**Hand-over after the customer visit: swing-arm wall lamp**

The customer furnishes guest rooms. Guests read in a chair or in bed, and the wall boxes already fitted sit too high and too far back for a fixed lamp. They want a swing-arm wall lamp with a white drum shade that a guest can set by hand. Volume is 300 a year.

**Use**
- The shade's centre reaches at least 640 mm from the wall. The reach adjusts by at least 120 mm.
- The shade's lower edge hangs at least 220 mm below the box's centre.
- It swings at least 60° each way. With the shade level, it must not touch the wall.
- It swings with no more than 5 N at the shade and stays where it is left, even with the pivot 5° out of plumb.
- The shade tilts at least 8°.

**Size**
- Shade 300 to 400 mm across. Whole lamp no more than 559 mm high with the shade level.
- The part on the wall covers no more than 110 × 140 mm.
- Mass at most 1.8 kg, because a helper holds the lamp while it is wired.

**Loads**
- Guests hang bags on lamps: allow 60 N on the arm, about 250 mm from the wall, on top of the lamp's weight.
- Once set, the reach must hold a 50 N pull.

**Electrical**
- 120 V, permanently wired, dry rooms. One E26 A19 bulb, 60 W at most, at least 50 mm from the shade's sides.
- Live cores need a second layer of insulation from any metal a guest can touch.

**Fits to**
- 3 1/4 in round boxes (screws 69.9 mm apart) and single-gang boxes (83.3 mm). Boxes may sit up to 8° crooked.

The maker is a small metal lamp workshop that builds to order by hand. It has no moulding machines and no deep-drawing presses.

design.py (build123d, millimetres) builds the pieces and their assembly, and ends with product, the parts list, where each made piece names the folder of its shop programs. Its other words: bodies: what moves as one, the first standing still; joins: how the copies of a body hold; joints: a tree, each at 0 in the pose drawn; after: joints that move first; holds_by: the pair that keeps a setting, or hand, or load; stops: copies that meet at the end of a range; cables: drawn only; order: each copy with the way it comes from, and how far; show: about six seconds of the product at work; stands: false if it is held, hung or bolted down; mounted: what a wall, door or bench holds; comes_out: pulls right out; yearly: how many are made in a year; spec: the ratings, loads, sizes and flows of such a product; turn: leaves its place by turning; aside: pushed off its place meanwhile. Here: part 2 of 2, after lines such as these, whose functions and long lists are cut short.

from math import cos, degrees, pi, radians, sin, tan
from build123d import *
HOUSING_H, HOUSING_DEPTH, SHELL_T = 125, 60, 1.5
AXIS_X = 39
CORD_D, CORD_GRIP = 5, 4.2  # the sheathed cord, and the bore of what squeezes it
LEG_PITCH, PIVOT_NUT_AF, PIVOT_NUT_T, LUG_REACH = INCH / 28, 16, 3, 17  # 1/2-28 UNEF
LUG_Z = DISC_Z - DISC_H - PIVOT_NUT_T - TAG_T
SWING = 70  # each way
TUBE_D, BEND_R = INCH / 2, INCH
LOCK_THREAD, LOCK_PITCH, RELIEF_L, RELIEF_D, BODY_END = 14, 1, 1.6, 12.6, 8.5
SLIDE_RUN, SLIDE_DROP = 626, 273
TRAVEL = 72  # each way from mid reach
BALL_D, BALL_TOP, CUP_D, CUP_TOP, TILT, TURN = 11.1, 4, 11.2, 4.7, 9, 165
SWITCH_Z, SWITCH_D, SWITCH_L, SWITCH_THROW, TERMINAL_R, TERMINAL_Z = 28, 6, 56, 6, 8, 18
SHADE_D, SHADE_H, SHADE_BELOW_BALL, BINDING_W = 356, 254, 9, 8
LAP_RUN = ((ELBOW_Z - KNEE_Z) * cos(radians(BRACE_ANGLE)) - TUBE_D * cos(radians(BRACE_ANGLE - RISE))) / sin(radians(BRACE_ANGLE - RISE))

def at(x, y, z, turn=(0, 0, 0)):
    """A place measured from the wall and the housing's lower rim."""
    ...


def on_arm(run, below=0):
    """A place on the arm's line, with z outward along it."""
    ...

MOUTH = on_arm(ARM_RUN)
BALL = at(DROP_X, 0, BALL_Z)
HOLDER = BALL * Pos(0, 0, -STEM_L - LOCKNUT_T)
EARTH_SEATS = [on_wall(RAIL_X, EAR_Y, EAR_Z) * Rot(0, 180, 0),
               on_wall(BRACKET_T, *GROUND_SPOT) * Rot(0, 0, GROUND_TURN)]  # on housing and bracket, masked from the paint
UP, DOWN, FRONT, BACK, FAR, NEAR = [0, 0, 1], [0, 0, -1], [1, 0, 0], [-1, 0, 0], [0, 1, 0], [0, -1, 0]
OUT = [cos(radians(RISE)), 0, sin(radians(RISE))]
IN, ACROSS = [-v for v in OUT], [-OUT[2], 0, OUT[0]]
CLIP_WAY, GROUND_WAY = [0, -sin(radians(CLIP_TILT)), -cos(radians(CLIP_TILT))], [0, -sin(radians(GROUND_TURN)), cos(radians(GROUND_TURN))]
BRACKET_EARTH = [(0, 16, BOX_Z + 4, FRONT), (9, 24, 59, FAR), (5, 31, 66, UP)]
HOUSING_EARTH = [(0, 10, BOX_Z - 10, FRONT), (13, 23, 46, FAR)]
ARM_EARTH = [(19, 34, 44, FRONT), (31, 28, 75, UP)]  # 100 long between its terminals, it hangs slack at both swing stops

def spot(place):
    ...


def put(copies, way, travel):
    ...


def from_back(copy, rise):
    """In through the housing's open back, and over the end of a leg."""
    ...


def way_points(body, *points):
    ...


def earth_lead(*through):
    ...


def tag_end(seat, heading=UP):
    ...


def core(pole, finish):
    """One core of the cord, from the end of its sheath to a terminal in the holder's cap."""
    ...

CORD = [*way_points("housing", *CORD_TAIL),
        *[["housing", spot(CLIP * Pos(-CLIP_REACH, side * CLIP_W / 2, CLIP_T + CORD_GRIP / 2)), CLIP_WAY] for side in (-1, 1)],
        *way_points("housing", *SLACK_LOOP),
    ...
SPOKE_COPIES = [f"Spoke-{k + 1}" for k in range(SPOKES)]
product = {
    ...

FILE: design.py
    "joints": [
        # The pivot nuts press the disc springs, which squeeze the greased top bush between collar and shim
        {"name": "swing", "type": "hinge", "on": "housing", "moves": "arm", "at": spot(at(AXIS_X, 0, HOUSING_H)), "axis": UP, "range": [-SWING, SWING],
         "holds_by": ["Shim-1", "Pivot bush-1"]},
        # Half a turn frees the tube; run right off its thread, the nut stays on the tube, and the key keeps the tube in the arm
        {"name": "lock", "type": "screw", "on": "arm", "moves": "nut", "at": spot(MOUTH), "axis": OUT, "pitch": LOCK_PITCH, "range": [0, 7 * 360],
         "comes_out": True},
        # The cones of nut and lock body close the ferrule; the key keeps the tube from turning
        {"name": "reach", "type": "slide", "on": "arm", "moves": "slide", "at": spot(MOUTH), "axis": OUT, "range": [-TRAVEL, TRAVEL],
         "after": {"lock": 180}, "holds_by": ["Ferrule-1", "Sliding tube-1"]},
        {"name": "swivel", "type": "ball", "on": "slide", "moves": "head", "at": spot(BALL), "axis": UP,
         "range": {"tilt": [-TILT, TILT], "lean": [-TILT, TILT], "turn": [-TURN, TURN]}, "holds_by": ["Swivel body-1", "Ball stem-1"]},
        {"name": "switch", "type": "slide", "on": "head", "moves": "switch bar", "at": spot(HOLDER * Pos(0, 0, -SWITCH_Z)), "axis": FRONT,
         "range": [0, SWITCH_THROW]},
    ],

    "stops": [
        {"joint": "swing", "at": SWING, "between": ["Stop pin-1", "Stop post-2"]},
        {"joint": "swing", "at": -SWING, "between": ["Stop pin-1", "Stop post-1"]},
        {"joint": "lock", "at": 0, "between": ["Lock nut-1", "Ferrule-1"]},
        {"joint": "reach", "at": TRAVEL, "between": ["Key-1", "Sliding tube-1"]},
        {"joint": "reach", "at": -TRAVEL, "between": ["Key-1", "Sliding tube-1"]},
    ],
    "cables": [
        # Sheathed luminaire cord, 3 x 0.75 mm2, 105 C, double insulated from the tubes. Clip and cord grip hold it at both ends of the slack loop,
        # which feeds the telescope. Its tail and the earth pigtails run on 200 mm past the wall's face: they are spliced in front of the fixed bracket,
        # and pushed back through its window into the outlet box, with the house's breaker as their fuse
        {"d": CORD_D, "finish": "white plastic", "through": CORD},
        core(-1, "black plastic"),  # live, to the holder's switch
        core(0, "white plastic"),  # neutral, to the screw shell
        core(1, "green plastic"),  # earth, to the holder's metal entry, and through the sprung swivel to the sliding tube
        earth_lead(*way_points("housing", *HOUSING_EARTH), tag_end(EARTH_SEATS[0])),  # outlet box to housing
        earth_lead(*way_points("housing", *BRACKET_EARTH), tag_end(EARTH_SEATS[1], GROUND_WAY)),  # outlet box to bracket
        earth_lead(tag_end(EARTH_SEATS[0], DOWN), *way_points("housing", *ARM_EARTH), *way_points("arm", (AXIS_X, LUG_REACH - 2, LUG_Z, UP))),  # housing to arm
    ],
    "order": [
        {"put": ["Wall bracket-1"]}, put("Entry bushing-1", BACK, 12),
        put("Earth tag-2", FRONT, 15), put("Lock washer-2", FRONT, 15), put("Earth screw-2", FRONT, 15),
        {"group": "lamp", "steps": [
            # Frame and housing are each welded and powder coated on their own
            {"put": ["Upper arm-1"]}, put("Brace-1", DOWN, 30),
            put("Brace plug-1", OUT, 15), put("Lock body-1", OUT, 10), put("Key pad-1", FAR, 10), put("Upper collar-1", DOWN, 40), put("Lower collar-1", UP, 40),
            {"group": "housing", "steps": [
                {"put": ["Shell-1"]}, put("Wire shelf-1", DOWN, 30),
                {"group": "lid", "steps": [{"put": ["Top plate-1"]}, put("Hanger rail-1", DOWN, 15)]},
                put("@lid", UP, 45), put("Bottom plate-1", DOWN, 10), put("Stop post-1, Stop post-2", DOWN, 20), put("Pivot bush-1", UP, 10)]},
            # The housing slides on to the lower leg by its keyholes, and rises over the upper leg
            {"put": ["@housing"], "path": [[0, 0, -21], [46, 0, 0], [0, 60, 0]], "aside": {"Lower collar-1": [0, 0, -21]}},
            *[from_back(copy, 25) for copy in ("Pivot bush-2", "Shim-2")], put("Stop pin-1", BACK, 65), put("Set screw-1", FAR, 10),
            from_back("Shelf cover-1", 2), put("Shelf screw-1, Shelf screw-2", UP, 10),
            *[from_back(copy, -20) for copy in ("Shim-1", "Disc spring-1", "Disc spring-2", "Pivot nut-1", "Earth lug-1", "Pivot nut-2", "Arm wire guard-1")],
            put("Earth tag-1, Cord clip-1", BACK, 20), put("Lock washer-1", BACK, 15), put("Earth screw-1, Clip screw-1", BACK, 15),
            {"group": "slide", "steps": [
                {"put": ["Sliding tube-1"]}, put("Lock nut-1", IN, 250), put("Ferrule-1", IN, 250), put("Cord grip-1", IN, 10)]},
            put("@slide", OUT, 250), put("Key-1", FAR, 10), put("Key screw-1, Key screw-2", ACROSS, 10),
            put("Swivel body-1, Ball stem-1", DOWN, 12), put("Nipple-1", DOWN, 12), put("Locknut-1", DOWN, 15), put("Lamp holder-1, Switch bar-1", DOWN, 10)]},
        {"put": ["@lamp"], "path": [[0, 0, 9], [40, 0, 0]]},
        put("Housing screw-1, Housing screw-2", DOWN, 12),
        {"group": "shade", "steps": [
            {"put": ["Hub-1"]}, put(", ".join(SPOKE_COPIES), UP, 10), put("Wire ring-1", UP, 10),
            put("Liner-1", DOWN, 60), put("Wire ring-2", DOWN, 10), put("Seam strip-1", NEAR, 20), put("Cover-1", DOWN, SHADE_H),
            put("Binding-1", UP, 15), put("Binding-2", DOWN, 15)]},
        put("@shade", DOWN, 90), put("Retaining ring-1", DOWN, 230), put("Bulb-1", DOWN, 230),
    ],
    "show": [
        {"move": {"switch": SWITCH_THROW}, "seconds": 0.3}, {"light": True, "seconds": 0.5},
        {"move": {"lock": 180}, "seconds": 0.5}, {"move": {"reach": -TRAVEL}, "seconds": 0.8}, {"move": {"reach": TRAVEL}, "seconds": 1.1},
        {"move": {"lock": 0}, "seconds": 0.5},
        {"move": {"swing": -55, "swivel.tilt": TILT}, "seconds": 1}, {"move": {"swing": 45}, "seconds": 1.4}, {"move": {"swing": 0, "swivel.tilt": 0}, "seconds": 0.8},
    ],
    "stands": False,
    "mounted": ["Wall bracket-1"],  # set plumb on the outlet box's own two screws, then fixed by four wall screws
    "spec": {"volts": 120, "watts": 60, "grams": 1800, "size": [None, SHADE_D, 559],
             "loads": [{"on": "Sliding tube-1", "newtons": 50, "way": OUT, "at": spot(on_arm(SLIDE_RUN - 2 * BEND_R))},
                       {"on": "Upper arm-1", "newtons": 60, "way": DOWN, "at": spot(on_arm(LAP_RUN))}]},
}
